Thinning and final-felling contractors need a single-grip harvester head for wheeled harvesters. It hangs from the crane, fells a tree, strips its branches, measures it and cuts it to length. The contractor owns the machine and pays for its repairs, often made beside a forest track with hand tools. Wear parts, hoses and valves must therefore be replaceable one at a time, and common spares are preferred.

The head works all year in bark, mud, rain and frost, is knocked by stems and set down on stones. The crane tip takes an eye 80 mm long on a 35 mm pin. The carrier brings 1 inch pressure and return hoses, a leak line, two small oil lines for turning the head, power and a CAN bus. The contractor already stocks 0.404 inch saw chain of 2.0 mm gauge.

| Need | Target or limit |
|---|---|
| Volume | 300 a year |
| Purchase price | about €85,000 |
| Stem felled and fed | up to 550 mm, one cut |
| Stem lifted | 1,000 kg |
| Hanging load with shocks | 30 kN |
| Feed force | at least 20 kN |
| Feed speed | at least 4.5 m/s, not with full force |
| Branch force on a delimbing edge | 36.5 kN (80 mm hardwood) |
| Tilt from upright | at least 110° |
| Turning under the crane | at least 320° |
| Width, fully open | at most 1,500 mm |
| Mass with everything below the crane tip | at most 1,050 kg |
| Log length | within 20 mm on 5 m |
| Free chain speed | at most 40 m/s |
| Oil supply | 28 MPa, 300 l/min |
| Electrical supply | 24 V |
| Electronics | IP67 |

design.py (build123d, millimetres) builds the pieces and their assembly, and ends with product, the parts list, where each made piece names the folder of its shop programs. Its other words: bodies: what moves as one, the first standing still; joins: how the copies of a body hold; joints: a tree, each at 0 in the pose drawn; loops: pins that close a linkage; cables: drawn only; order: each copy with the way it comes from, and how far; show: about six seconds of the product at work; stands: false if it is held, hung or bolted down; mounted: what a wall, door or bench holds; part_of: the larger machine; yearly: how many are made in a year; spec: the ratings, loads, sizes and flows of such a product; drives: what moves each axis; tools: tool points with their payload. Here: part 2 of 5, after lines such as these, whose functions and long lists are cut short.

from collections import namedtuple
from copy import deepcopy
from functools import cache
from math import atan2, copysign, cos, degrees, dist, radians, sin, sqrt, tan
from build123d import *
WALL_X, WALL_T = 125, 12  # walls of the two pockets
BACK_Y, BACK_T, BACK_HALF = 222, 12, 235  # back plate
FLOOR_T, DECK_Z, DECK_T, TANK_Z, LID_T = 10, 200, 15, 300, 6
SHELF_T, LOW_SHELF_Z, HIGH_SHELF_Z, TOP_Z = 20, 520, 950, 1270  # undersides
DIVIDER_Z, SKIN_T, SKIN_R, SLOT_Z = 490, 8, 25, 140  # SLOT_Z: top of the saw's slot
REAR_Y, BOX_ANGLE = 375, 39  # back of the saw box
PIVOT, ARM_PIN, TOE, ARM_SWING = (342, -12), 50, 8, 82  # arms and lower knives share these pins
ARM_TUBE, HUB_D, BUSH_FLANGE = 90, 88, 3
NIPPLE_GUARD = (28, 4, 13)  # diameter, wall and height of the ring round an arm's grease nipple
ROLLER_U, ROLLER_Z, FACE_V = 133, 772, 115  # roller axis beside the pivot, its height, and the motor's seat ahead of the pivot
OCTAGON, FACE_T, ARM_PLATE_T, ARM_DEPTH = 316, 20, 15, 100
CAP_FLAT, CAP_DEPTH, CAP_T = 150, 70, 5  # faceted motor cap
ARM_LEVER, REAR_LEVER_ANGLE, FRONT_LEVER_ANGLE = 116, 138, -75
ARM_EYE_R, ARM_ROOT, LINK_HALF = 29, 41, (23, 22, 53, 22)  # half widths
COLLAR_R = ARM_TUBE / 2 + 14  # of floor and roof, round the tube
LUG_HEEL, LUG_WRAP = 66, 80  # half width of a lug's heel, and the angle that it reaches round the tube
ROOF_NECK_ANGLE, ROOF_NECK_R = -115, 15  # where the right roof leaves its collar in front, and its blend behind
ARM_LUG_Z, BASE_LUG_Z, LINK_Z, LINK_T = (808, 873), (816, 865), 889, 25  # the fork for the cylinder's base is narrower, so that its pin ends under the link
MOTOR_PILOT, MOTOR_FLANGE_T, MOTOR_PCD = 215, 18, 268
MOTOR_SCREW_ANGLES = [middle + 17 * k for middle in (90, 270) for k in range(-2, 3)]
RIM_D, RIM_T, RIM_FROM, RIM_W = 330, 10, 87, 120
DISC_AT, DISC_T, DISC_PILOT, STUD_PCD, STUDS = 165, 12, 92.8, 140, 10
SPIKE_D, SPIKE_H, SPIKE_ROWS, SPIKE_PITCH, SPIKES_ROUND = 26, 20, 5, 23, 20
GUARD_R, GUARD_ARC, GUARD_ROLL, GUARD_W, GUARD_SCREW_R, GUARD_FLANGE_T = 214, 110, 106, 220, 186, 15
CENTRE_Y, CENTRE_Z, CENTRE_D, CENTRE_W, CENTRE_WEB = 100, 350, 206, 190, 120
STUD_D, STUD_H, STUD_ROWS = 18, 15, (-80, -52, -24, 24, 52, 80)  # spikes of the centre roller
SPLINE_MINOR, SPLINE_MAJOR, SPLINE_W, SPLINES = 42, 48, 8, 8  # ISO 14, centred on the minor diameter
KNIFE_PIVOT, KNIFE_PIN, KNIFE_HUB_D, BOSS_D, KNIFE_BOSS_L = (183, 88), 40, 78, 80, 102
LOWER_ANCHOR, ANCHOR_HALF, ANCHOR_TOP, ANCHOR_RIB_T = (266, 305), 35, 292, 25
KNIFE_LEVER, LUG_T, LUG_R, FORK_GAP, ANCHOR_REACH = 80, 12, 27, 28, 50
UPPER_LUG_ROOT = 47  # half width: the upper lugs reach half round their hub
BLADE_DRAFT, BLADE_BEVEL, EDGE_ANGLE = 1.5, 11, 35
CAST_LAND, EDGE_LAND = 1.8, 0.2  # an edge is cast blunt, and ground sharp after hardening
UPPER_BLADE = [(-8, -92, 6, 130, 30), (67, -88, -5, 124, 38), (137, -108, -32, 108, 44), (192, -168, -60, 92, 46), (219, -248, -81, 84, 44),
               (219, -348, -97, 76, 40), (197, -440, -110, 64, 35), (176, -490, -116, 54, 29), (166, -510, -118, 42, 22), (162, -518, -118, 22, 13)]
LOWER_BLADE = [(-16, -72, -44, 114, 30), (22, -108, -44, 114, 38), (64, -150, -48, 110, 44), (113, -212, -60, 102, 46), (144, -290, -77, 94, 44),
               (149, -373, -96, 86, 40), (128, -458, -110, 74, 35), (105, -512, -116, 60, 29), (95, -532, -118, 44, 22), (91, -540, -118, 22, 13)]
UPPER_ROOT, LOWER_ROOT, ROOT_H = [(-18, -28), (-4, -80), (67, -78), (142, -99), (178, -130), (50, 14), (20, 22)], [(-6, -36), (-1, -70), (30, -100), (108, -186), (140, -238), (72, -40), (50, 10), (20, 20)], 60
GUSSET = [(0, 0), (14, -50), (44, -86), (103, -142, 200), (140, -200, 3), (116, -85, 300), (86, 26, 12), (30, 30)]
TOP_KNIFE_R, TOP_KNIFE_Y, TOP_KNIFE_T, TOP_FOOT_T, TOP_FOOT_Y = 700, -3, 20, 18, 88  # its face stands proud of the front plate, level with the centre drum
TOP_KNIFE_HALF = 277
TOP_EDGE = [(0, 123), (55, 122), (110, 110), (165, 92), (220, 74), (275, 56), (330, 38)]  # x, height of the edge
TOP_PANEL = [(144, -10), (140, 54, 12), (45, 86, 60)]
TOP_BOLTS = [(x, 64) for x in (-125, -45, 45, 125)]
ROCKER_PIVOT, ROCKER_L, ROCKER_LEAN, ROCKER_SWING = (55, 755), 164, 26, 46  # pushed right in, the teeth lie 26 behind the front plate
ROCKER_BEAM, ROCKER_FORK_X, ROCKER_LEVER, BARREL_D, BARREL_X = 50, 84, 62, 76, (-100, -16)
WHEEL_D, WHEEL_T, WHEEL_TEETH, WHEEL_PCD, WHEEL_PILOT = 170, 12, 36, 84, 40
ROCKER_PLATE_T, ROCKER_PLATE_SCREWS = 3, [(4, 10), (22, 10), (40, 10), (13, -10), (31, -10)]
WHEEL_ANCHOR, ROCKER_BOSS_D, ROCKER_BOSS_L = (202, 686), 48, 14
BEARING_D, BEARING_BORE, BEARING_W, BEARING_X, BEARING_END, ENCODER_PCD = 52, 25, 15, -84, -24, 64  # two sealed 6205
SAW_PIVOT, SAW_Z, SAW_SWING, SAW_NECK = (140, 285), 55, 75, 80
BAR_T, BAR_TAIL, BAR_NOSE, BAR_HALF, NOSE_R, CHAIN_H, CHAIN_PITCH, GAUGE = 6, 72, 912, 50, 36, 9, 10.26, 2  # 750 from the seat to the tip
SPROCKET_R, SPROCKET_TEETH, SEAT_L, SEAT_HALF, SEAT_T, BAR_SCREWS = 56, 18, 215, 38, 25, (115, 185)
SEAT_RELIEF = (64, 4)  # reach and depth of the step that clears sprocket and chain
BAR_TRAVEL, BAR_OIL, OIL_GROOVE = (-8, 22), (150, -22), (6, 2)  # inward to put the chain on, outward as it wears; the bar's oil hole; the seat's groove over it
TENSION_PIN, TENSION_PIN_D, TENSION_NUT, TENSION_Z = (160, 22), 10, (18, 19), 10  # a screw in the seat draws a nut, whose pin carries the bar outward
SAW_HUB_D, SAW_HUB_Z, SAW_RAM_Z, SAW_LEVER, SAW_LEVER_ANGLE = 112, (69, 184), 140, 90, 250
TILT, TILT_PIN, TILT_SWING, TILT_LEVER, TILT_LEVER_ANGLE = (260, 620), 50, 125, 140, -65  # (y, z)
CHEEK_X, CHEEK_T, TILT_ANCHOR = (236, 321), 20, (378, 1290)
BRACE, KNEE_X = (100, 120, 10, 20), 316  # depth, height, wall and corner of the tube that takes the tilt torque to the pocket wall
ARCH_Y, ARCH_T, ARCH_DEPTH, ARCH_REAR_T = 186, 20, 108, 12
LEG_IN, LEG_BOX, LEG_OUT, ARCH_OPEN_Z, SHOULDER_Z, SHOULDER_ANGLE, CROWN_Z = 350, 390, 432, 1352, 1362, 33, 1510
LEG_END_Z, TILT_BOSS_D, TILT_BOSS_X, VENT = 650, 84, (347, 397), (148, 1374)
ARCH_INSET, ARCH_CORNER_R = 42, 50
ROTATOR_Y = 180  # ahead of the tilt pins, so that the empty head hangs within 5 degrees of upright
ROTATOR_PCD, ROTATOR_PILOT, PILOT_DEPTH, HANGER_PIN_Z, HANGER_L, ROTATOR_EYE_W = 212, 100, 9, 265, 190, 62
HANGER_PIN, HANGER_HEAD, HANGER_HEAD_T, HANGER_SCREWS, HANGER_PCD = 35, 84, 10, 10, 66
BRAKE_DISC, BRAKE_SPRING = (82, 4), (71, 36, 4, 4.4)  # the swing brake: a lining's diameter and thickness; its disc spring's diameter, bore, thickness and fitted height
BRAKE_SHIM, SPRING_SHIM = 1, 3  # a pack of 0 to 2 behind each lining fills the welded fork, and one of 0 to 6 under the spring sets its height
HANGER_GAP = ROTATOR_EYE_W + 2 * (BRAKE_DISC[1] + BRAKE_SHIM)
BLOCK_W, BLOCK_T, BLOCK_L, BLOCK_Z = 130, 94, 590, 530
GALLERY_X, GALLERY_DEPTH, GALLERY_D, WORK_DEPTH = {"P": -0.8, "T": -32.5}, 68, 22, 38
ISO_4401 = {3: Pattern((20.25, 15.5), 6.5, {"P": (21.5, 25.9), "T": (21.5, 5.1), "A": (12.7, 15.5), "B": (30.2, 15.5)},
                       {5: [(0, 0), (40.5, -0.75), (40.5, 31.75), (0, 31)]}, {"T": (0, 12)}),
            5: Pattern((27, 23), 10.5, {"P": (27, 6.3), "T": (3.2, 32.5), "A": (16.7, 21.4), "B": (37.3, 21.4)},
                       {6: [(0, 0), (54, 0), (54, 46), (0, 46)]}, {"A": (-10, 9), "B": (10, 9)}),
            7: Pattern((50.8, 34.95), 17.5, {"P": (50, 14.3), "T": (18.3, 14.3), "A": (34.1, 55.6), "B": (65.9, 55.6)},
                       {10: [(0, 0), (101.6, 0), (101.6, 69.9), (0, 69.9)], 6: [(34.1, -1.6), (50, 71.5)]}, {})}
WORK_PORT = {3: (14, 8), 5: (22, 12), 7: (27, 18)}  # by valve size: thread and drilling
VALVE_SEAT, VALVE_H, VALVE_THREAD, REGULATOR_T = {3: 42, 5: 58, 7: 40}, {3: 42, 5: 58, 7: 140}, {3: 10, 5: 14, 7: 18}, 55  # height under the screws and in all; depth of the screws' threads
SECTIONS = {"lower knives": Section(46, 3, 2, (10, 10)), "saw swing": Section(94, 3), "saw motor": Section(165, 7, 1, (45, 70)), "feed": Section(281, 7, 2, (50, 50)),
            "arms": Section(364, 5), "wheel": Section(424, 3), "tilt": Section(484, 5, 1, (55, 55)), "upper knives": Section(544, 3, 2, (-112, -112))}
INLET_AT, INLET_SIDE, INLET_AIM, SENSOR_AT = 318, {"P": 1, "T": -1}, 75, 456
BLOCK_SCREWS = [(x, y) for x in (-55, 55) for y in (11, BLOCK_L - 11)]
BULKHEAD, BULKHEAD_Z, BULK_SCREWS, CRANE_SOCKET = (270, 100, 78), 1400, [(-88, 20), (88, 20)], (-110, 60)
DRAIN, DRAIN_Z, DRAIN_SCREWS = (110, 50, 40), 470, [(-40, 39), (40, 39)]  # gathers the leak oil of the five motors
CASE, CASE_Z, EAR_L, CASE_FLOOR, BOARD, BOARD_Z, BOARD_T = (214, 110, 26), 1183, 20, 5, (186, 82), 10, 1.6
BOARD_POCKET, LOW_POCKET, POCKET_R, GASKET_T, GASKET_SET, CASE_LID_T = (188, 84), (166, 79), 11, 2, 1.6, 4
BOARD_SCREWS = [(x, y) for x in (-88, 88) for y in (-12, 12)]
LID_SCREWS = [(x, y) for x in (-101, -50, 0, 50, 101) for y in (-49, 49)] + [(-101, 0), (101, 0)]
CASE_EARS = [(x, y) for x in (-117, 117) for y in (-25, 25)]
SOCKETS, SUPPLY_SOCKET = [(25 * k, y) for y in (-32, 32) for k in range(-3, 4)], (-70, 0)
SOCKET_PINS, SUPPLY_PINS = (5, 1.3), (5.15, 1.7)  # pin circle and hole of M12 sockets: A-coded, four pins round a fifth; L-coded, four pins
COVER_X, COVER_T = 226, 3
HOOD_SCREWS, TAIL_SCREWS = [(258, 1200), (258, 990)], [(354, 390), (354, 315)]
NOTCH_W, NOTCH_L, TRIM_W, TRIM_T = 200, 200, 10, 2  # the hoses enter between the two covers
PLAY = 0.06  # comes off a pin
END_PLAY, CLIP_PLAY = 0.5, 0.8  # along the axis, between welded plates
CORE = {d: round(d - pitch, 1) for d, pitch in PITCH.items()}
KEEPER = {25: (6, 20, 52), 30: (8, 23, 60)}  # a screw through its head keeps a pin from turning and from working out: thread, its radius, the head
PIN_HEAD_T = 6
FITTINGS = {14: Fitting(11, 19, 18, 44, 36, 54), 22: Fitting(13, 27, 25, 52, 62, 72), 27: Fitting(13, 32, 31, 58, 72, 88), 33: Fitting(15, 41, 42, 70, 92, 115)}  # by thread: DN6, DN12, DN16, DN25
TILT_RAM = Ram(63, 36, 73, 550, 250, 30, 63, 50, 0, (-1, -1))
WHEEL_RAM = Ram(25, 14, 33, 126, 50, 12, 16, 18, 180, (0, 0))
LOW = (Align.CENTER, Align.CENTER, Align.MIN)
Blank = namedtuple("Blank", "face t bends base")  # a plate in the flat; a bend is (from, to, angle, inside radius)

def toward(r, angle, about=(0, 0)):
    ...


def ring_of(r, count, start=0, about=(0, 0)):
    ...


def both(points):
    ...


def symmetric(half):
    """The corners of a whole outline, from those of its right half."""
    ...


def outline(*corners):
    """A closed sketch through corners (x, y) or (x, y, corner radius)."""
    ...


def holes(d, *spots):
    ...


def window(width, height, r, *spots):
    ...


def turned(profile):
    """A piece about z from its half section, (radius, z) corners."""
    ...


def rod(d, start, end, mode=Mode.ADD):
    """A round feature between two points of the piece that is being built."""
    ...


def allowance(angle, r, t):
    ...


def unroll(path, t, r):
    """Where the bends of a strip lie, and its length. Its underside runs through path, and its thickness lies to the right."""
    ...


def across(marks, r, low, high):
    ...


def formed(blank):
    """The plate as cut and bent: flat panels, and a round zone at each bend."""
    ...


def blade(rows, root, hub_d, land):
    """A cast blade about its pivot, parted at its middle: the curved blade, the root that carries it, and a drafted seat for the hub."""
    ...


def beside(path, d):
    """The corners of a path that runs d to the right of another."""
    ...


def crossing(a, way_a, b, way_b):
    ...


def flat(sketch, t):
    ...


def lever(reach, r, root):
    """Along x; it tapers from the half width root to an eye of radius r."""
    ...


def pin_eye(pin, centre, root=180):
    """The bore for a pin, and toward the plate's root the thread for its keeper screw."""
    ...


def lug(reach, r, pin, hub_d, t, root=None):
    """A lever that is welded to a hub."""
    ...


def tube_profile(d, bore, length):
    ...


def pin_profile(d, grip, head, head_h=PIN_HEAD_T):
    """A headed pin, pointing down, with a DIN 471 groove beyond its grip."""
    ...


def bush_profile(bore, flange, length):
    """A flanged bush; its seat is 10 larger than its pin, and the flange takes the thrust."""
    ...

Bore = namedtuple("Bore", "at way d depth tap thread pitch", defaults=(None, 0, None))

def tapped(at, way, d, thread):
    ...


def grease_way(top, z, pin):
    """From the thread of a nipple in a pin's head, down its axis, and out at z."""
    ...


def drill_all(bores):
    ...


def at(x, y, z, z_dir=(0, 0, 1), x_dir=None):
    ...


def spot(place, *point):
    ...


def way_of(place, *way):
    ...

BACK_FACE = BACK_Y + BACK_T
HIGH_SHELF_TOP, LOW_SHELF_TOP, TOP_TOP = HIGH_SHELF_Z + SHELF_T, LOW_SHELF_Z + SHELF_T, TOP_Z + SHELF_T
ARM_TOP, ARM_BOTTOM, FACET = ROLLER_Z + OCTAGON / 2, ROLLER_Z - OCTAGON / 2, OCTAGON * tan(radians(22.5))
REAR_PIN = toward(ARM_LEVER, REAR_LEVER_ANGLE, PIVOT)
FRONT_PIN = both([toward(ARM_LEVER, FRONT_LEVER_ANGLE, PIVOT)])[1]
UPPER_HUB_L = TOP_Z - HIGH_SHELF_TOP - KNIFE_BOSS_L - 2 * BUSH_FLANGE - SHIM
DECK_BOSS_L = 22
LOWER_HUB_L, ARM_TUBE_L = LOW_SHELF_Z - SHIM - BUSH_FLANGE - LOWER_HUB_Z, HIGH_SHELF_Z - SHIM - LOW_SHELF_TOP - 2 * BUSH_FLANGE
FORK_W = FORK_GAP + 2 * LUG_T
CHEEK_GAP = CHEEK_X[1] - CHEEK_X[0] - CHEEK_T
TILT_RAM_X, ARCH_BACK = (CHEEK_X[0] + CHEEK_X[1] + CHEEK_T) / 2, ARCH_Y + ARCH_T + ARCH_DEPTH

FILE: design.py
def anchor_rib_blank():
    return flat(outline((REAR_Y, DECK_Z), (REAR_Y, ANCHOR_TOP), (290, ANCHOR_TOP, 12), (264, 226, 50), (100, 216), (100, DECK_Z)), ANCHOR_RIB_T)


def make_anchor_rib():
    return formed(anchor_rib_blank())


def wheel_lug_blank():
    reach = BACK_Y - WHEEL_ANCHOR[0]
    with BuildSketch() as sketch:
        add(outline((-16, -16, 15), (reach, -20), (reach, 20), (-16, 16, 15)))
        holes(WHEEL_RAM.pin, (0, 0))
    return flat(sketch, SKIN_T)


def make_wheel_lug():
    return formed(wheel_lug_blank())


def tab(reach, *more):
    with BuildSketch() as sketch:
        add(outline((-reach, -18), (18, -18, 17), (18, 18, 17), (-reach, 18)))
        holes(10, (0, 0), *more)
    return flat(sketch, WALL_T)


def cover_tab_blank():
    return tab(HOOD_SCREWS[0][0] - BACK_FACE)


def make_cover_tab():
    return formed(cover_tab_blank())


def cover_post_blank():
    return tab(TAIL_SCREWS[0][1] - DECK_Z, (TAIL_SCREWS[1][1] - TAIL_SCREWS[0][1], 0))


def make_cover_post():
    return formed(cover_post_blank())


DECK_BOSS = tube_profile(HUB_D, ARM_PIN, DECK_BOSS_L)
ROCKER_BOSS = tube_profile(ROCKER_BOSS_D, 25, ROCKER_BOSS_L)
KNIFE_BOSS = tube_profile(BOSS_D, KNIFE_PIN, KNIFE_BOSS_L)
TILT_SLEEVE = tube_profile(BOSS_D, TILT_PIN, CHEEK_GAP)
CROSS_SEAT, CROSS_Z = 33, 45  # the seat of a cross screw's head, from the pin's axis; its height on the knife boss


DECK_BOSS_BORES = [Bore((0, HUB_D / 2, DECK_BOSS_L / 2), (0, -1, 0), CORE[12], 28, 12, 24)]  # for the set screw that keeps the pivot pin from turning


def make_deck_boss():
    return with_bores(DECK_BOSS, DECK_BOSS_BORES)


def make_rocker_boss():
    return turned(ROCKER_BOSS)


def cross_screwed(profile, z):
    with BuildPart() as boss:
        add(turned(profile))
        rod(13.5, (0, 0, z), (CROSS_SEAT, 0, z), Mode.SUBTRACT)
        rod(24, (CROSS_SEAT, 0, z), (50, 0, z), Mode.SUBTRACT)
    return boss.part


def make_knife_boss():
    return cross_screwed(KNIFE_BOSS, CROSS_Z)


def make_tilt_sleeve():
    return cross_screwed(TILT_SLEEVE, CHEEK_GAP / 2)


# ---------------------------------------------------------------- pins and bushes
PIVOT_PIN_L, KNIFE_PIN_L, TILT_PIN_L = HIGH_SHELF_TOP - DECK_Z + DECK_T - 2 * END_PLAY, TOP_TOP - HIGH_SHELF_Z, TILT_BOSS_X[1] + END_PLAY - CHEEK_X[0]
PIVOT_PIN_BORES = [tapped((0, 0, 0), (0, 0, 1), 20, 38), tapped((0, 0, PIVOT_PIN_L), (0, 0, -1), 20, 38)]
PIVOT_POCKET = Bore((0, ARM_PIN / 2, DECK_T - END_PLAY + DECK_BOSS_L / 2), (0, -1, 0), 12.5, 5)  # takes the set screw
KNIFE_PIN_BORES = [tapped((KNIFE_PIN / 2, 0, KNIFE_PIN_L - SHELF_T - KNIFE_BOSS_L + CROSS_Z), (-1, 0, 0), 12, 22)]
TILT_HEAD_T, TILT_GROOVE = 10, -END_PLAY - (TILT_BOSS_X[1] - TILT_BOSS_X[0]) / 2  # the groove spreads the grease round the middle of the bush
TILT_PIN_BORES = [tapped((TILT_PIN / 2, 0, TILT_RAM_X - TILT_BOSS_X[1] - END_PLAY), (-1, 0, 0), 12, 26), *grease_way(TILT_HEAD_T, TILT_GROOVE, TILT_PIN)]
PIN_CAP = [(11, 0), (31, 0), (31, 5), (28, 8), (11, 8)]


def shaft_profile(d, length):
    r = (d - PLAY) / 2
    return [(0, 0), (r - 1, 0), (r, 2), (r, length - 2), (r - 1, length), (0, length)]


TILT_PIN_PROFILE = [(0, -TILT_PIN_L), ((TILT_PIN - PLAY) / 2 - 1, -TILT_PIN_L), ((TILT_PIN - PLAY) / 2, 2 - TILT_PIN_L),
                    *[(d / 2, TILT_GROOVE + z) for d, z in ((TILT_PIN - PLAY, -3), (TILT_PIN - 2, -3), (TILT_PIN - 2, 3), (TILT_PIN - PLAY, 3))],
                    ((TILT_PIN - PLAY) / 2, 0), (34, 0), (34, TILT_HEAD_T - 2), (32, TILT_HEAD_T), (0, TILT_HEAD_T)]
# The hanger pin is held twice: its head is screwed to one cheek, and a cap on its end sets the brake's spring against the other.
HANGER_PIN_L, HANGER_RING = HANGER_GAP + 2 * SHELF_T + SPRING_SHIM + BRAKE_SPRING[3], ring_of(HANGER_PCD / 2, HANGER_SCREWS)
HANGER_PIN_PROFILE = [(0, -HANGER_PIN_L), ((HANGER_PIN - PLAY) / 2 - 1, -HANGER_PIN_L), ((HANGER_PIN - PLAY) / 2, 1 - HANGER_PIN_L), ((HANGER_PIN - PLAY) / 2, 0),
                      (HANGER_HEAD / 2, 0), (HANGER_HEAD / 2, HANGER_HEAD_T - 2), (HANGER_HEAD / 2 - 2, HANGER_HEAD_T), (0, HANGER_HEAD_T)]
HANGER_PIN_BORES = [tapped((0, 0, -HANGER_PIN_L), (0, 0, 1), 20, 36), *grease_way(HANGER_HEAD_T, -SHELF_T - HANGER_GAP / 2, HANGER_PIN),
                    *[Bore((x, y, HANGER_HEAD_T), (0, 0, -1), 6.6, HANGER_HEAD_T + 2) for x, y in HANGER_RING]]
PINS = {"Cylinder pin": (25, FORK_W, KEEPER[25][2]), "Arm pin": (30, BASE_LUG_Z[1] + ARM_PLATE_T - BASE_LUG_Z[0], KEEPER[30][2]), "Long arm pin": (30, ARM_TOP - ARM_LUG_Z[0], KEEPER[30][2]),
        "Link pin": (30, ARM_TOP - ARM_LUG_Z[1], KEEPER[30][2]), "Tilt cylinder pin": (30, CHEEK_GAP + 2 * CHEEK_T, KEEPER[30][2]), "Rocker pin": (25, 2 * (WALL_X + WALL_T), 34),
        "Wheel cylinder pin": (12, 34, 18)}  # diameter, grip, head
KEPT = ("Cylinder pin", "Arm pin", "Long arm pin", "Link pin", "Tilt cylinder pin")  # these stand still in their lugs, and the greased bearing of the eye turns on them
GREASED = {"Long arm pin": LINK_Z + LINK_T / 4 - ARM_LUG_Z[0], "Link pin": ARM_TOP - LINK_Z - LINK_T / 2}  # how far from the head the link's bush lies
BUSHES = {"Pivot bush": (ARM_PIN, 84, 48), "Knife bush": (KNIFE_PIN, 74, 40)}  # bore, flange, length


def with_bores(profile, bores):
    with BuildPart() as piece:
        add(turned(profile))
        drill_all(bores)
    return piece.part


def make_pivot_pin():
    return with_bores(shaft_profile(ARM_PIN, PIVOT_PIN_L), [*PIVOT_PIN_BORES, PIVOT_POCKET])


def make_knife_pin():
    return with_bores(shaft_profile(KNIFE_PIN, KNIFE_PIN_L), KNIFE_PIN_BORES)


def make_tilt_pin():
    return with_bores(TILT_PIN_PROFILE, TILT_PIN_BORES)


def make_pin_cap():
    return turned(PIN_CAP)


def pin_bores(name):
    d = PINS[name][0]
    keeper = [Bore((-KEEPER[d][1], 0, PIN_HEAD_T), (0, 0, -1), KEEPER[d][0] + 0.5, PIN_HEAD_T + 2)] if name in KEPT else []
    return keeper + (grease_way(PIN_HEAD_T, -GREASED[name], d) if name in GREASED else [])


def make_pin(name):
    return with_bores(pin_profile(*PINS[name]), pin_bores(name))


def make_hanger_pin():
    return with_bores(HANGER_PIN_PROFILE, HANGER_PIN_BORES)


def make_nipple_guard():
    d, wall, high = NIPPLE_GUARD
    return ring(d - 2 * wall, d, high)


def make_bush(name):
    return turned(bush_profile(*BUSHES[name]))


# ---------------------------------------------------------------- hubs
Hub = namedtuple("Hub", "d bore length nipple seat core")  # height of the grease hole; depth of each bush's seat; bore of the hollow bar, which holds grease between the seats
HUBS = {"Arm tube": Hub(ARM_TUBE, ARM_PIN + 10, ARM_TUBE_L, 170, 50, 55), "Lower knife hub": Hub(HUB_D, ARM_PIN + 10, LOWER_HUB_L, 232, 50, 55),
        "Upper knife hub": Hub(KNIFE_HUB_D, KNIFE_PIN + 10, UPPER_HUB_L, 135, 42, 45), "Tilt boss": Hub(TILT_BOSS_D, TILT_PIN + 10, TILT_BOSS_X[1] - TILT_BOSS_X[0], None, None, 55),
        "Saw hub": Hub(SAW_HUB_D, SAW_NECK + 5, SAW_HUB_Z[1] - SAW_HUB_Z[0], 56, None, 80), "Hanger eye": Hub(HANGER_GAP, 35, 80, None, None, 30)}


def make_hub(name):
    hub = HUBS[name]
    land = [(hub.bore / 2, hub.seat), (hub.core / 2, hub.seat)] if hub.seat else []
    profile = tube_profile(*hub[:3])
    with BuildPart() as tube:
        add(turned([*profile[:-1], *[(r, hub.length - z) for r, z in land], *land[::-1], profile[-1]]))
        if hub.nipple:
            rod(8, (0, 0, hub.nipple), (hub.d, 0, hub.nipple), Mode.SUBTRACT)
    return tube.part


# ---------------------------------------------------------------- roller arms
GUARD_SCREWS = [toward(GUARD_SCREW_R, angle) for angle in (-45, 0, 45)]


def sector(r, arc):
    with BuildSketch(mode=Mode.PRIVATE) as sketch:
        add(outline((0, 0), toward(2 * r, -arc / 2), (2 * r, 0), toward(2 * r, arc / 2)))
        Circle(r, mode=Mode.INTERSECT)
    return sketch.sketch


def face_plate(side):
    half, facet, step = OCTAGON / 2, FACET / 2, ARM_LUG_Z[1] - 10 - ROLLER_Z
    inner = [(-facet, half), (-half, facet)] if side > 0 else [(-facet, half), (-88, half - 23), (-88, step), (-half, step)]  # the left one is notched for the link
    with BuildSketch() as sketch:
        add(outline((facet, -half), (half, -facet), (half, facet), (facet, half), *inner, (-half, -half, 20)))
        add(sector(GUARD_R - 8, GUARD_ARC))
        holes(MOTOR_PILOT + 0.6, (0, 0))
        holes(16, *[toward(MOTOR_PCD / 2, angle) for angle in MOTOR_SCREW_ANGLES])
        holes(13.5, *GUARD_SCREWS)
    return flat(sketch, FACE_T)


def right_face_plate_blank():
    return face_plate(1)


def make_right_face_plate():
    return formed(right_face_plate_blank())


def left_face_plate_blank():
    return face_plate(-1)


def make_left_face_plate():
    return formed(left_face_plate_blank())


def arm_plate(ear=None):
    front, rear, inner, outer = FACE_T - FACE_V, FACE_T - FACE_V + ARM_DEPTH, ROLLER_U - FACET / 2, ROLLER_U + FACET / 2
    with BuildSketch() as sketch:
        Circle(COLLAR_R)
        if ear == REAR_LEVER_ANGLE:  # the right roof runs from its collar straight to the corner of the face plate
            add(outline(toward(COLLAR_R, ROOF_NECK_ANGLE), (inner, front), (outer, front), (outer, rear), (0, rear)))
            fillet(sketch.vertices().sort_by_distance((COLLAR_R, rear))[0], ROOF_NECK_R)
        else:
            add(outline((-25, front), (outer, front), (outer, rear), (inner, rear), (0, 0)))
        if ear:
            eye = toward(ARM_LEVER, ear - TOE)
            add(lever(ARM_LEVER, ARM_EYE_R, ARM_ROOT).rotate(Axis.Z, ear - TOE))
            pin_eye(30, eye, ear - TOE + 180)
        else:
            window(100, 50, 20, (ROLLER_U, -36))  # for the motor's hoses
            window(28, 80, 12, (ROLLER_U, -79))  # and its leak line
        holes(ARM_TUBE + 0.4, (0, 0))
    return flat(sketch, ARM_PLATE_T)


def arm_floor_blank():
    return arm_plate()


def make_arm_floor():
    return formed(arm_floor_blank())


def right_arm_roof_blank():
    return arm_plate(REAR_LEVER_ANGLE)


def make_right_arm_roof():
    return formed(right_arm_roof_blank())


def left_arm_roof_blank():
    return arm_plate(FRONT_LEVER_ANGLE)


def make_left_arm_roof():
    return formed(left_arm_roof_blank())


def arm_lug_blank():
    with BuildSketch() as sketch:  # slim toward the cylinder's barrel, with a broad heel on the other side
        add(lever(ARM_LEVER, ARM_EYE_R, LUG_HEEL))
        add(sector(2 * ARM_LEVER, LUG_WRAP).rotate(Axis.Z, -LUG_WRAP / 2), mode=Mode.INTERSECT)
        add(lever(ARM_LEVER, ARM_EYE_R, ARM_ROOT))
        holes(ARM_TUBE + 0.2, (0, 0))
        pin_eye(30, (ARM_LEVER, 0))
    return flat(sketch, ARM_PLATE_T)


def make_arm_lug():
    return formed(arm_lug_blank())


def arm_web_blank():
    return flat(outline((FACE_T - FACE_V, ARM_BOTTOM + ARM_PLATE_T), (-ARM_TUBE / 2, ARM_BOTTOM + ARM_PLATE_T), (-ARM_TUBE / 2, 858), (FACE_T - FACE_V, 858)), WALL_T)


def make_arm_web():
    return formed(arm_web_blank())


SHELL_PATH = [toward(SKIN_T, -45, (FACET / 2, OCTAGON / 2)), (OCTAGON / 2, FACET / 2), (OCTAGON / 2, -FACET / 2), toward(SKIN_T, 45, (FACET / 2, -OCTAGON / 2))]


def arm_shell_blank():
    marks, length = unroll(SHELL_PATH, SKIN_T, SKIN_R)
    sketch = outline((0, -FACE_T - ARM_DEPTH), (length, -FACE_T - ARM_DEPTH), (length, -FACE_T), (0, -FACE_T))
    return Blank(sketch.face(), SKIN_T, across(marks, SKIN_R, -FACE_T - ARM_DEPTH, -FACE_T), (10, -50))


def make_arm_shell():
    return formed(arm_shell_blank())


def arm_cap_blank():
    """A flat crown and five sloping facets, whose seams are welded."""
    r, run = 10, (OCTAGON - CAP_FLAT) / 2 - 1
    angle = degrees(atan2(CAP_DEPTH, run))
    start = CAP_FLAT / 2 - (r + CAP_T) * tan(radians(angle / 2))
    zone = allowance(angle, r, CAP_T)
    tip = start + zone + (CAP_DEPTH - CAP_T * cos(radians(angle))) / sin(radians(angle)) - (CAP_FLAT / 2 - start)
    root, wide = start * tan(radians(22.5)) - 3, FACET / 2 - 6
    corners, bends = [(-start, -start + 10, 10)], []
    for way in (-90, -45, 0, 45, 90):
        turn = lambda x, y: toward(y, way + 90, toward(x, way))
        corners += [turn(start - 2, -root), turn(start + zone, -root), turn(tip, -wide), turn(tip, wide), turn(start + zone, root), turn(start - 2, root)]
        bends.append((turn(start + zone / 2, -root), turn(start + zone / 2, root), angle, r))
    return Blank(outline(*corners, (-start, start - 10, 10)).face(), CAP_T, bends, (0, 0))


def make_arm_cap():
    return formed(arm_cap_blank())


def guard_blank():
    per_degree = allowance(1, GUARD_R, SKIN_T)
    half = GUARD_ARC / 2 * per_degree
    with BuildSketch() as sketch:
        add(outline(*symmetric([(half, 0), (half, GUARD_W, 25)])))
        window(58, 112, 12, *[(angle * per_degree, 130) for angle in (-27, 0, 27)])
        window(38, 48, 10, *both([(42 * per_degree, 58)]))
    return Blank(sketch.face(), SKIN_T, across([(0, GUARD_ROLL)], GUARD_R, 0, GUARD_W), (3 - half, 20))


def make_guard():
    return formed(guard_blank())


def guard_flange_blank():
    with BuildSketch() as sketch:
        add(sector(GUARD_R - 0.1, GUARD_ARC))
        holes(2 * 160, (0, 0))
        holes(12, *GUARD_SCREWS)
    return flat(sketch, GUARD_FLANGE_T)


def make_guard_flange():
    return formed(guard_flange_blank())


def link_rod_blank():
    path = [FRONT_PIN, (-291, -90), (-223, 75), REAR_PIN]
    right, other = [[beside(path, side * half)[k] for k, half in enumerate(LINK_HALF)] for side in (1, -1)]
    with BuildSketch() as sketch:  # bowed, to pass behind the front plate, and widest where it lies furthest from its line of pull
        add(outline(right[0], (*right[1], 115), (*right[2], 155), right[3], other[3], (*other[2], 170), (*other[1], 50), other[0]))
        with Locations(FRONT_PIN, REAR_PIN):
            Circle(ARM_EYE_R)
        holes(34, FRONT_PIN, REAR_PIN)
    return flat(sketch, LINK_T)


def make_link_rod():
    return formed(link_rod_blank())


# ---------------------------------------------------------------- rollers
DRUM = [(SPLINE_MINOR / 2, -CENTRE_WEB / 2), (CENTRE_D / 2 - 14, -CENTRE_WEB / 2), (CENTRE_D / 2 - 14, -CENTRE_W / 2), (CENTRE_D / 2 - 2, -CENTRE_W / 2), (CENTRE_D / 2, 2 - CENTRE_W / 2)]
DRUM += [(r, -z) for r, z in DRUM[::-1]]


def make_roller_rim():
    with BuildPart() as rim:
        with BuildSketch():
            Circle(RIM_D / 2)
            holes(RIM_D - 2 * RIM_T, (0, 0))
        extrude(amount=RIM_W)
    return rim.part


def roller_disc_blank():
    with BuildSketch() as sketch:
        Circle(RIM_D / 2 - RIM_T - 0.15)
        holes(DISC_PILOT, (0, 0))
        holes(13, *ring_of(STUD_PCD / 2, STUDS, 18))
    return flat(sketch, DISC_T)


def make_roller_disc():
    return formed(roller_disc_blank())


def spike_profile(d, h):
    return [(0, 0), (d / 2, 0), (d / 2, 2), (2, h), (0, h)]


def make_spike():
    return turned(spike_profile(SPIKE_D, SPIKE_H))


def make_centre_spike():
    return turned(spike_profile(STUD_D, STUD_H))


def spline(play=0):
    with BuildSketch(mode=Mode.PRIVATE) as sketch:
        Circle(SPLINE_MINOR / 2 - play)
        for angle in range(0, 180, 360 // SPLINES):
            Rectangle(SPLINE_MAJOR - 2 * play, SPLINE_W - 2 * play, rotation=angle)
    return sketch.sketch


def make_centre_drum():
    with BuildPart() as drum:
        add(turned(DRUM))
        extrude(spline(), amount=CENTRE_WEB / 2, both=True, mode=Mode.SUBTRACT)
    return drum.part


# ---------------------------------------------------------------- knives
def make_upper_blade(land=EDGE_LAND):
    return blade(UPPER_BLADE, UPPER_ROOT, KNIFE_HUB_D, land)


def make_lower_blade(land=EDGE_LAND):
    return blade(LOWER_BLADE, LOWER_ROOT, HUB_D, land)


def gusset_blank():
    with BuildSketch() as sketch:
        add(outline(*GUSSET))
        holes(HUB_D + 0.2, (0, 0))
    return flat(sketch, SKIN_T)


def make_gusset():
    return formed(gusset_blank())


def upper_lug_blank():
    return lug(KNIFE_LEVER, LUG_R, 25, KNIFE_HUB_D, LUG_T, UPPER_LUG_ROOT)


def make_upper_lug():
    return formed(upper_lug_blank())


def lower_lug_blank():
    return lug(KNIFE_LEVER, LUG_R, 25, HUB_D, LUG_T)


def make_lower_lug():
    return formed(lower_lug_blank())


def top_knife_face(x):
    return TOP_KNIFE_Y - TOP_KNIFE_R + sqrt(TOP_KNIFE_R ** 2 - x ** 2)


def top_knife_front(behind):
    """All that lies nearer to the stem than behind the top knife's face."""
    return Pos(0, TOP_KNIFE_Y - TOP_KNIFE_R, -100) * Solid.make_cylinder(TOP_KNIFE_R + behind, 400, Plane(origin=(0, 0, 0), x_dir=(0, -1, 0), z_dir=(0, 0, 1)))


def top_knife_panel():
    """The panel that is sunk into the face."""
    return Solid.extrude((Plane.XZ.offset(100) * outline(*symmetric(TOP_PANEL))).face(), (0, 200, 0)) & top_knife_front(5)


@cache
def top_knife_body(land):
    def section(x, high):
        y, bevel = top_knife_face(x), (TOP_KNIFE_T - EDGE_LAND) / tan(radians(EDGE_ANGLE))
        return Wire.make_polygon([(x, y - 4, 0), (x, y + TOP_KNIFE_T, 0), (x, y + TOP_KNIFE_T, high - bevel), (x, y + land, high), (x, y - 4, high)])
    end = TOP_KNIFE_HALF + 1
    with BuildPart() as knife:
        add(Solid.make_loft([section(x, high) for x, high in [(-x, high) for x, high in TOP_EDGE[:0:-1]] + TOP_EDGE]))
        Box(2 * TOP_KNIFE_HALF, 400, 400, mode=Mode.INTERSECT)
        extrude(outline(*symmetric([(150, -12), (150, TOP_FOOT_Y, 20)])), amount=TOP_FOOT_T)
        add(top_knife_front(0), mode=Mode.SUBTRACT)
        for side in (1, -1):  # the horns stand clear of the frame
            extrude(Plane.XZ * outline((side * 238, -1), (side * end, -1), (side * end, 19), (side * 238, 19, 8)), amount=100, both=True, mode=Mode.SUBTRACT)
        add(top_knife_panel(), mode=Mode.SUBTRACT)
    return knife.part


def make_top_knife():
    with BuildPart() as knife:
        add(top_knife_body(EDGE_LAND))
        for x, y in TOP_BOLTS:
            rod(17.5, (x, y, 0), (x, y, TOP_FOOT_T), Mode.SUBTRACT)
    return knife.part


# ---------------------------------------------------------------- measuring unit
ROCKER_HALF, ROCKER_GAP, BARREL_CORE = WALL_X - ROCKER_BOSS_L - 0.5, 18, 36
ENCODER_SCREWS = ring_of(ENCODER_PCD / 2, 3, 60)
ROCKER_BORES = [*[tapped((BARREL_X[0], ROCKER_L + y, z), (1, 0, 0), 5, 12) for y, z in ENCODER_SCREWS],
                *[tapped((x, y, -ROCKER_BEAM / 2), (0, 0, 1), 5, 8.5) for x, y in ROCKER_PLATE_SCREWS]]
WHEEL_SHAFT = [(0, BEARING_X - 8), (11.5, BEARING_X - 8), (12.5, BEARING_X - 7), (12.5, BEARING_X - 1.3), (11.95, BEARING_X - 1.3), (11.95, BEARING_X), (12.505, BEARING_X),
               (12.505, BEARING_END), (16, BEARING_END), (16, -15), (52, -15), (52, -WHEEL_T / 2), (WHEEL_PILOT / 2 - 0.03, -WHEEL_T / 2),
               (WHEEL_PILOT / 2 - 0.03, WHEEL_T / 2), (WHEEL_PILOT / 2 - 2, WHEEL_T / 2 + 2), (0, WHEEL_T / 2 + 2)]

def rocker_casting(stock=0):
    half = ROCKER_BEAM / 2
    with BuildPart() as rocker:
        with BuildSketch(Plane.YZ.offset(-74)):
            RectangleRounded(ROCKER_BEAM, ROCKER_BEAM, 10)
        extrude(amount=74 + ROCKER_FORK_X + 17)
        rod(44, (-ROCKER_HALF, 0, 0), (ROCKER_HALF, 0, 0))
        with BuildSketch(Plane.YZ.offset(-72)):
            add(outline((0, -22), (ROCKER_L, -18), (ROCKER_L, 18), (0, 22)))
        extrude(amount=52)
        for x in (ROCKER_FORK_X - 17, ROCKER_FORK_X + ROCKER_GAP / 2):  # the fork for the cylinder
            with BuildSketch(Plane.YZ.offset(x)):
                add(outline((0, -half + 3), (ROCKER_LEVER + 17, -16, 15), (ROCKER_LEVER + 17, 16, 15), (0, half - 3)))
            extrude(amount=17 - ROCKER_GAP / 2)
        rod(BARREL_D, (BARREL_X[0] - stock, ROCKER_L, 0), (BARREL_X[1], ROCKER_L, 0))
        rod(BARREL_CORE, (BARREL_X[0] - stock, ROCKER_L, 0), (BARREL_X[1], ROCKER_L, 0), Mode.SUBTRACT)
    return rocker.part


def make_rocker():
    with BuildPart() as rocker:
        add(rocker_casting())
        rod(28, (-ROCKER_HALF, 0, 0), (ROCKER_HALF, 0, 0), Mode.SUBTRACT)
        rod(WHEEL_RAM.pin, (ROCKER_FORK_X - 20, ROCKER_LEVER, 0), (ROCKER_FORK_X + 20, ROCKER_LEVER, 0), Mode.SUBTRACT)
        rod(BEARING_D, (BARREL_X[0], ROCKER_L, 0), (BEARING_END, ROCKER_L, 0), Mode.SUBTRACT)
        drill_all(ROCKER_BORES)
    return rocker.part


SPACER_L, MAGNET_POCKET = BEARING_END - BEARING_X - 2 * BEARING_W, (10.1, 1)
SPACERS = {"Inner spacer": (BEARING_BORE + 0.2, 32), "Outer spacer": (46, BEARING_D - 0.2)}  # between the two bearings


def make_spacer(name):
    return ring(*SPACERS[name], SPACER_L)


def rocker_plate_blank():
    with BuildSketch() as sketch:  # takes the wear of bark and stubs
        with Locations((ROCKER_PLATE_SCREWS[1][0], 0)):
            RectangleRounded(54, 34, 4)
        holes(5.5, *ROCKER_PLATE_SCREWS)
    return flat(sketch, ROCKER_PLATE_T)


def make_rocker_plate():
    return formed(rocker_plate_blank())


def make_wheel_shaft():
    with BuildPart() as shaft:
        add(turned(WHEEL_SHAFT))
        rod(MAGNET_POCKET[0], (0, 0, WHEEL_SHAFT[0][1]), (0, 0, WHEEL_SHAFT[0][1] + MAGNET_POCKET[1]), Mode.SUBTRACT)
        for x, y in ring_of(WHEEL_PCD / 2, 6):
            rod(6, (x, y, -15), (x, y, -WHEEL_T / 2), Mode.SUBTRACT)
    return shaft.part


def measuring_wheel_blank():
    step = 360 / WHEEL_TEETH
    with BuildSketch() as sketch:
        add(outline(*[toward(WHEEL_D / 2 - depth, step * (k + part)) for k in range(WHEEL_TEETH) for part, depth in ((-0.08, 0), (0.08, 0), (0.36, 9), (0.64, 9))]))
        holes(WHEEL_PILOT, (0, 0))
        holes(6.6, *ring_of(WHEEL_PCD / 2, 6))
    return flat(sketch, WHEEL_T)


def make_measuring_wheel():
    return formed(measuring_wheel_blank())


# ---------------------------------------------------------------- saw
def bar_seat_blank():
    with BuildSketch() as sketch:
        add(outline((0, -SEAT_HALF), (SEAT_L, -SEAT_HALF, 6), (SEAT_L, SEAT_HALF, 6), (0, SEAT_HALF)))
        holes(SAW_HUB_D + 0.2, (0, 0))
        holes(12, *[(x, 0) for x in BAR_SCREWS])
        holes(8, SEAT_OIL)
    return flat(sketch, SEAT_T)


SEAT_OIL = (BAR_OIL[0] + sum(BAR_TRAVEL) / 2, BAR_OIL[1])
SEAT_SLOTS = [(BAR_OIL, *OIL_GROOVE), (TENSION_PIN, TENSION_NUT[0] + 0.3, TENSION_NUT[1] + 0.5)]  # place, width and depth; each is as long as the bar's travel
SEAT_BORES = [Bore((SEAT_L, TENSION_PIN[1], TENSION_Z), (-1, 0, 0), 8.5, SEAT_L - TENSION_PIN[0] - BAR_TRAVEL[1])]
TENSION_NUT_PROFILE = [(0, 1 - BAR_T), (TENSION_PIN_D / 2 - 0.5, 1 - BAR_T), (TENSION_PIN_D / 2, 1.5 - BAR_T), (TENSION_PIN_D / 2, 0), (TENSION_NUT[0] / 2, 0),
                       (TENSION_NUT[0] / 2, TENSION_NUT[1] - 0.5), (TENSION_NUT[0] / 2 - 0.5, TENSION_NUT[1]), (0, TENSION_NUT[1])]
TENSION_NUT_BORES = [Bore((TENSION_NUT[0] / 2, 0, TENSION_Z), (-1, 0, 0), CORE[8], TENSION_NUT[0] + 6, 8, TENSION_NUT[0] + 3)]


def make_bar_seat():
    with BuildPart() as seat:
        add(formed(bar_seat_blank()))
        Box(2 * SEAT_RELIEF[0], 3 * SEAT_HALF, SEAT_RELIEF[1], align=LOW, mode=Mode.SUBTRACT)
        for (x, y), width, depth in SEAT_SLOTS:
            with BuildSketch():
                with Locations((x + sum(BAR_TRAVEL) / 2, y)):
                    SlotCenterToCenter(BAR_TRAVEL[1] - BAR_TRAVEL[0], width)
            extrude(amount=depth, mode=Mode.SUBTRACT)
        drill_all(SEAT_BORES)
    return seat.part


def make_tension_nut():
    return with_bores(TENSION_NUT_PROFILE, TENSION_NUT_BORES)


def seat_rib_blank():
    foot = SAW_Z + BAR_T / 2 + SEAT_T
    return flat(outline((SAW_HUB_D / 2, foot), (104, foot), (104, foot + 8), (SAW_HUB_D / 2 + 8, 110), (SAW_HUB_D / 2, 110)), WALL_T)


def make_seat_rib():
    return formed(seat_rib_blank())


def bar_clamp_blank():
    with BuildSketch() as sketch:
        add(outline((92, -SEAT_HALF, 10), (SEAT_L, -SEAT_HALF, 10), (SEAT_L, SEAT_HALF, 10), (92, SEAT_HALF, 10)))
        holes(13.5, *[(x, 0) for x in BAR_SCREWS])
    return flat(sketch, DECK_T)


def make_bar_clamp():
    return formed(bar_clamp_blank())


def saw_lug_blank():
    return lug(SAW_LEVER, LUG_R, 25, SAW_HUB_D, LUG_T)


def make_saw_lug():
    return formed(saw_lug_blank())


def chain_catcher_blank():
    with BuildSketch() as sketch:
        Circle(SPROCKET_R + 10)
        holes(11, (0, 0))
    return flat(sketch, LID_T)


def make_chain_catcher():
    return formed(chain_catcher_blank())


# ---------------------------------------------------------------- tilt arch
def shoulder(x, inset=0):
    """The point at x on the arch's sloping edge."""
    return (x, SHOULDER_Z - inset + (LEG_OUT - x) * tan(radians(SHOULDER_ANGLE)))


def crown_corner(inset=0):
    return crossing(shoulder(0, inset), -SHOULDER_ANGLE, (0, CROWN_Z), 0)


OUTER_PATH = [(LEG_BOX, TILT[1]), shoulder(LEG_BOX, ARCH_INSET), crown_corner(ARCH_INSET)]
INNER_PATH = [(LEG_IN, TILT[1]), (LEG_IN, ARCH_OPEN_Z), (0, ARCH_OPEN_Z)]


def arch_plate(outside, inside):
    return outline(*symmetric(outside), *symmetric([(LEG_IN, LEG_END_Z), *inside])[::-1])


def arch_front_blank():
    with BuildSketch() as sketch:
        add(arch_plate([(LEG_OUT, LEG_END_Z, 25), (*shoulder(LEG_OUT), 55), crown_corner()], [(LEG_IN, ARCH_OPEN_Z, ARCH_CORNER_R)]))
        holes(10, VENT)  # vents the box while it is welded
    return flat(sketch, ARCH_T)


def make_arch_front():
    return formed(arch_front_blank())


def arch_rear_blank():
    with BuildSketch() as sketch:
        add(arch_plate([(LEG_BOX + 3, LEG_END_Z), (*shoulder(LEG_BOX + 3, ARCH_INSET), 40), crown_corner(ARCH_INSET)],
                       [(LEG_IN, 1180, 40), (KNEE_X, 1240, 40), (KNEE_X, ARCH_OPEN_Z, 20)]))  # the knees carry the outer lugs
        holes(12, *[(x, BULKHEAD_Z + y) for x, y in BULK_SCREWS])
    return flat(sketch, ARCH_REAR_T)


def make_arch_rear():
    return formed(arch_rear_blank())


def leg_wall(path, r):
    marks, length = unroll(path, SKIN_T, r)
    half = ARCH_DEPTH / 2
    with BuildSketch() as sketch:
        add(outline((-half, -half, half), (length, -half), (length, half), (-half, half, half)))
        holes(TILT_BOSS_D + 0.4, (0, 0))
    return Blank(sketch.face(), SKIN_T, across(marks, r, -half, half), (100, 0))


def outer_wall_blank():
    return leg_wall([(-x, z) for x, z in OUTER_PATH], ARCH_CORNER_R - 18)


def make_outer_wall():
    return formed(outer_wall_blank())


def inner_wall_blank():
    return leg_wall(INNER_PATH, ARCH_CORNER_R)


def make_inner_wall():
    return formed(inner_wall_blank())


def crown_blank():
    front, rear = ARCH_Y - ROTATOR_Y, ARCH_BACK + ARCH_REAR_T - ROTATOR_Y
    with BuildSketch() as sketch:
        add(outline(*symmetric([(90, -130, 60), (190, front), (190, rear)])))
        holes(16, *ring_of(ROTATOR_PCD / 2, 6))
    return flat(sketch, SHELF_T)


def make_crown():
    with BuildPart() as crown:
        add(formed(crown_blank()))
        rod(ROTATOR_PILOT, (0, 0, SHELF_T - PILOT_DEPTH), (0, 0, SHELF_T), Mode.SUBTRACT)
    return crown.part


def vent_plate_blank():
    with BuildSketch() as sketch:
        add(outline((0, 30, 9), (-28, -17, 13), (28, -17, 13)))
        holes(10.5, (0, 0))
    return flat(sketch, COVER_T)


def make_vent_plate():
    return formed(vent_plate_blank())


def arch_lug(x):
    """As high as the arch's rear plate is at x. Where that has no knee, a foot reaches under the arch to its front plate."""
    back, (y, z), top = ARCH_BACK + ARCH_REAR_T, TILT_ANCHOR, round(shoulder(x + CHEEK_T, ARCH_INSET)[1]) - 4
    foot = [(back, ARCH_OPEN_Z), (ARCH_Y + 10, ARCH_OPEN_Z), (ARCH_Y + 10, ARCH_OPEN_Z - 8), (back - 25, z + 18, 40)] if x < KNEE_X else []
    with BuildSketch() as sketch:
        add(outline(*foot, (back, z - 36), (y + 36, z - 36, 34), (y + 36, z + 20, 30), (back + 26, top), (back, top)))
        pin_eye(TILT_RAM.pin, TILT_ANCHOR)
    return flat(sketch, CHEEK_T)


def inner_arch_lug_blank():
    return arch_lug(CHEEK_X[0])


def make_inner_arch_lug():
    return formed(inner_arch_lug_blank())


def outer_arch_lug_blank():
    return arch_lug(CHEEK_X[1])


def make_outer_arch_lug():
    return formed(outer_arch_lug_blank())


def hanger_cheek_blank():
    with BuildSketch() as sketch:
        add(outline((-45, -45, 44), (45, -45, 44), (40, HANGER_L + 30, 10), (-40, HANGER_L + 30, 10)))
        holes(HANGER_PIN, (0, 0))
        holes(6, *HANGER_RING)
    return flat(sketch, SHELF_T)


def make_hanger_cheek():
    return formed(hanger_cheek_blank())


# ---------------------------------------------------------------- valve block, bulkhead, head module and cover
# Every port is a thread of ISO 9974-1 in a milled face, on which the soft seal of its stud or plug bears.
Port = namedtuple("Port", "place size outlets", defaults=[0])


def on_face(size, x, y):
    """A point of a valve face, from its middle, in the block's axes."""
    return (round(x - ISO_4401[size].middle[0], 2), round(ISO_4401[size].middle[1] - y, 2))


def valve_screws(size, d):
    return [on_face(size, *screw) for screw in ISO_4401[size].screws[d]]


def drilling(section, line):
    """The mouth of a valve's port, and its foot in a gallery or a cross drilling."""
    pattern = ISO_4401[section.size]
    (x, y), (aside, up) = on_face(section.size, *pattern.ports[line]), pattern.lean.get(line, (0, 0))
    return Vector(x, section.at + y, 0), Vector(GALLERY_X.get(line, x + aside), section.at + y + up, -GALLERY_DEPTH if line in GALLERY_X else -WORK_DEPTH)


def side_port(side, y, depth, aim=0):
    return at(side * BLOCK_W / 2, y, -depth, (side, 0, 0), (0, *toward(1, 180 - aim)))


BLOCK_PORTS = {**{(name, line): Port(side_port(side, drilling(s, line)[1].Y, WORK_DEPTH, aim), WORK_PORT[s.size][0], s.outlets)
                  for name, s in SECTIONS.items() for line, side, aim in zip("AB", (-1, 1), s.aim)},
               **{("inlet", line): Port(side_port(side, INLET_AT, GALLERY_DEPTH, INLET_AIM), 33, 1) for line, side in INLET_SIDE.items()}}
SENSOR_PORT = side_port(INLET_SIDE["P"], SENSOR_AT, GALLERY_DEPTH)


def port_bores(place, size, d, depth):
    start, way = spot(place, 0, 0, 0), way_of(place, 0, 0, -1)
    return [tapped(start, way, size, FITTINGS[size].thread + 1), Bore(start, way, d, depth)]


def block_bores():
    down, bores = (0, 0, -1), []
    for line, x in GALLERY_X.items():  # pressure and return galleries, drilled from both ends and plugged
        for y, way in ((0, 1), (BLOCK_L, -1)):
            bores += [tapped((x, y, -GALLERY_DEPTH), (0, way, 0), 24, 17), Bore((x, y, -GALLERY_DEPTH), (0, way, 0), GALLERY_D, BLOCK_L / 2 + 2)]
        bores += port_bores(*BLOCK_PORTS["inlet", line][:2], 24, BLOCK_W / 2 - INLET_SIDE[line] * x + 1)
    bores += port_bores(SENSOR_PORT, 14, 6, BLOCK_W / 2)
    for name, s in SECTIONS.items():
        pattern = ISO_4401[s.size]
        bores += [tapped((x, s.at + y, 0), down, d, VALVE_THREAD[s.size]) for d in pattern.screws for x, y in valve_screws(s.size, d)]
        for line in pattern.ports:
            top, foot = drilling(s, line)
            way = (foot - top).normalized()
            bores.append(Bore(tuple(top - way * 3), tuple(way), pattern.drill, round((foot - top).length) + 1))
            if line in "AB":
                bores += port_bores(*BLOCK_PORTS[name, line][:2], WORK_PORT[s.size][1], round(BLOCK_W / 2 - abs(foot.X) + pattern.drill / 4))
    return bores + [Bore((x, y, 0), down, 11, BLOCK_T + 1) for x, y in BLOCK_SCREWS]


def make_valve_block():
    with BuildPart() as block:
        Box(BLOCK_W, BLOCK_L, BLOCK_T, align=(Align.CENTER, Align.MIN, Align.MAX))
        drill_all(block_bores())
    return block.part


DRAIN_LINE = (16, 18)  # y and z of its gallery
DRAIN_PORTS = [*[at(side * DRAIN[0] / 2, *DRAIN_LINE, (side, 0, 0)) for side in (-1, 1)], *[at(x, DRAIN_LINE[0], DRAIN[2]) for x in (-20, 20)]]


def drain_bores():
    inward = [(spot(port, 0, 0, 0), way_of(port, 0, 0, -1)) for port in DRAIN_PORTS]
    return [*[tapped(start, way, 14, 12) for start, way in inward], *[Bore(start, way, 10, DRAIN[0] / 2 + 2) for start, way in inward[:2]],
            *[Bore(start, way, 8, DRAIN[2] - DRAIN_LINE[1] - 1) for start, way in inward[2:]], *[Bore((x, y, DRAIN[2]), (0, 0, -1), 9, DRAIN[2] + 1) for x, y in DRAIN_SCREWS]]


def make_drain_block():
    with BuildPart() as block:
        Box(*DRAIN, align=(Align.CENTER, Align.MIN, Align.MIN))
        drill_all(drain_bores())
    return block.part


THROUGH_LINES, THROUGH_Y, THROUGH_Z = {"P": (53, 33, 24), "leak": (0, 14, 10), "T": (-53, 33, 24)}, 42, 40  # x, thread and drilling of the lines from the crane
TILT_LINES, TILT_LINE_Y = {"A": (-112, 18), "B": (112, 61)}, 80  # x and z of the tees to the two tilt cylinders
BULK_PORTS = {**{(line, "crane"): Port(at(x, THROUGH_Y, BULKHEAD[2]), size) for line, (x, size, _) in THROUGH_LINES.items()},
              **{(line, "body"): Port(at(x, 0, THROUGH_Z, (0, -1, 0), (0, 0, 1)), size, int(line != "leak")) for line, (x, size, _) in THROUGH_LINES.items()},
              **{(line, "body"): Port(at(x, 0, z, (0, -1, 0), (0, 0, 1)), 22, 1) for line, (x, z) in TILT_LINES.items()},
              **{(line, side): Port(at(-side * BULKHEAD[0] / 2, TILT_LINE_Y, z, (-side, 0, 0)), 22) for line, (_, z) in TILT_LINES.items() for side in (1, -1)}}


def bulkhead_bores():
    bores = []
    for line, (_, size, d) in THROUGH_LINES.items():
        bores += port_bores(BULK_PORTS[line, "body"].place, size, d, THROUGH_Y + d / 2) + port_bores(BULK_PORTS[line, "crane"].place, size, d - 2, BULKHEAD[2] - THROUGH_Z - 2)
    for line in TILT_LINES:
        bores += port_bores(BULK_PORTS[line, "body"].place, 22, 12, TILT_LINE_Y - 1)
        bores += [bore for side in (1, -1) for bore in port_bores(BULK_PORTS[line, side].place, 22, 14, BULKHEAD[0] / 2 + 2)]
    return [*bores, tapped((*CRANE_SOCKET, BULKHEAD[2]), (0, 0, -1), 14, 12), *[Bore((x, y, BULKHEAD[2]), (0, 0, -1), 13.5, BULKHEAD[2] + 1) for x, y in BULK_SCREWS]]


def make_bulkhead():
    with BuildPart() as block:
        Box(*BULKHEAD, align=(Align.CENTER, Align.MIN, Align.MIN))
        drill_all(bulkhead_bores())
    return block.part


CASE_BORES = [*[tapped((x, y, CASE[2]), (0, 0, -1), 4, 12) for x, y in LID_SCREWS], *[Bore((x, y, BOARD_Z), (0, 0, -1), CORE[3], 8, 3, 6.5) for x, y in BOARD_SCREWS]]
LID_Z = CASE[2] + GASKET_SET


def make_module_case():
    with BuildPart() as case:
        with BuildSketch():
            RectangleRounded(CASE[0] + 2 * EAR_L, CASE[1], 6)
            holes(6.6, *CASE_EARS)
        extrude(amount=CASE_FLOOR)
        with BuildSketch():
            RectangleRounded(*CASE[:2], 6)
        extrude(amount=CASE[2])
        for size, floor in ((BOARD_POCKET, BOARD_Z), (LOW_POCKET, CASE_FLOOR)):  # the board lies on a ledge
            with BuildSketch(Plane.XY.offset(floor)):
                RectangleRounded(*size, POCKET_R)
            extrude(amount=CASE[2], mode=Mode.SUBTRACT)
        drill_all(CASE_BORES)
    return case.part


def module_lid_blank():
    with BuildSketch() as sketch:
        RectangleRounded(*CASE[:2], 6)
        holes(4.5, *LID_SCREWS)
        holes(12.5, *SOCKETS, SUPPLY_SOCKET)
    return flat(sketch, CASE_LID_T)


def make_module_lid():
    return formed(module_lid_blank())


def module_gasket_blank():
    with BuildSketch() as sketch:
        RectangleRounded(*CASE[:2], 6)
        holes(4.5, *LID_SCREWS)
        holes(12.5, *SOCKETS, SUPPLY_SOCKET)
    return flat(sketch, GASKET_T)


def make_module_gasket():
    return formed(module_gasket_blank())


def make_control_board():
    with BuildPart() as board:
        with BuildSketch():
            RectangleRounded(*BOARD, POCKET_R - 1)
            holes(3.2, *BOARD_SCREWS)
            holes(SOCKET_PINS[1], *[pin for socket in SOCKETS for pin in (*ring_of(SOCKET_PINS[0] / 2, 4, 45, socket), socket)])
            holes(SUPPLY_PINS[1], *ring_of(SUPPLY_PINS[0] / 2, 4, 45, SUPPLY_SOCKET))
        extrude(amount=BOARD_T)
    return board.part


def notch(out=0):
    """From the hood's lower edge."""
    half, end = NOTCH_W / 2 + out, -NOTCH_L - out
    return outline((0, -half), (0, half), (end, half, 40 + out), (end, -half, 40 + out))


def cover_skin(path, hoses=False):
    marks, length = unroll(path, COVER_T, 12)
    with BuildSketch() as sketch:
        add(outline((0, -COVER_X), (length, -COVER_X), (length, COVER_X), (0, COVER_X)))
        if hoses:
            add(notch().moved(Pos(length, 0)), mode=Mode.SUBTRACT)
    return Blank(sketch.face(), COVER_T, across(marks, 12, -COVER_X, COVER_X), (10, 0))
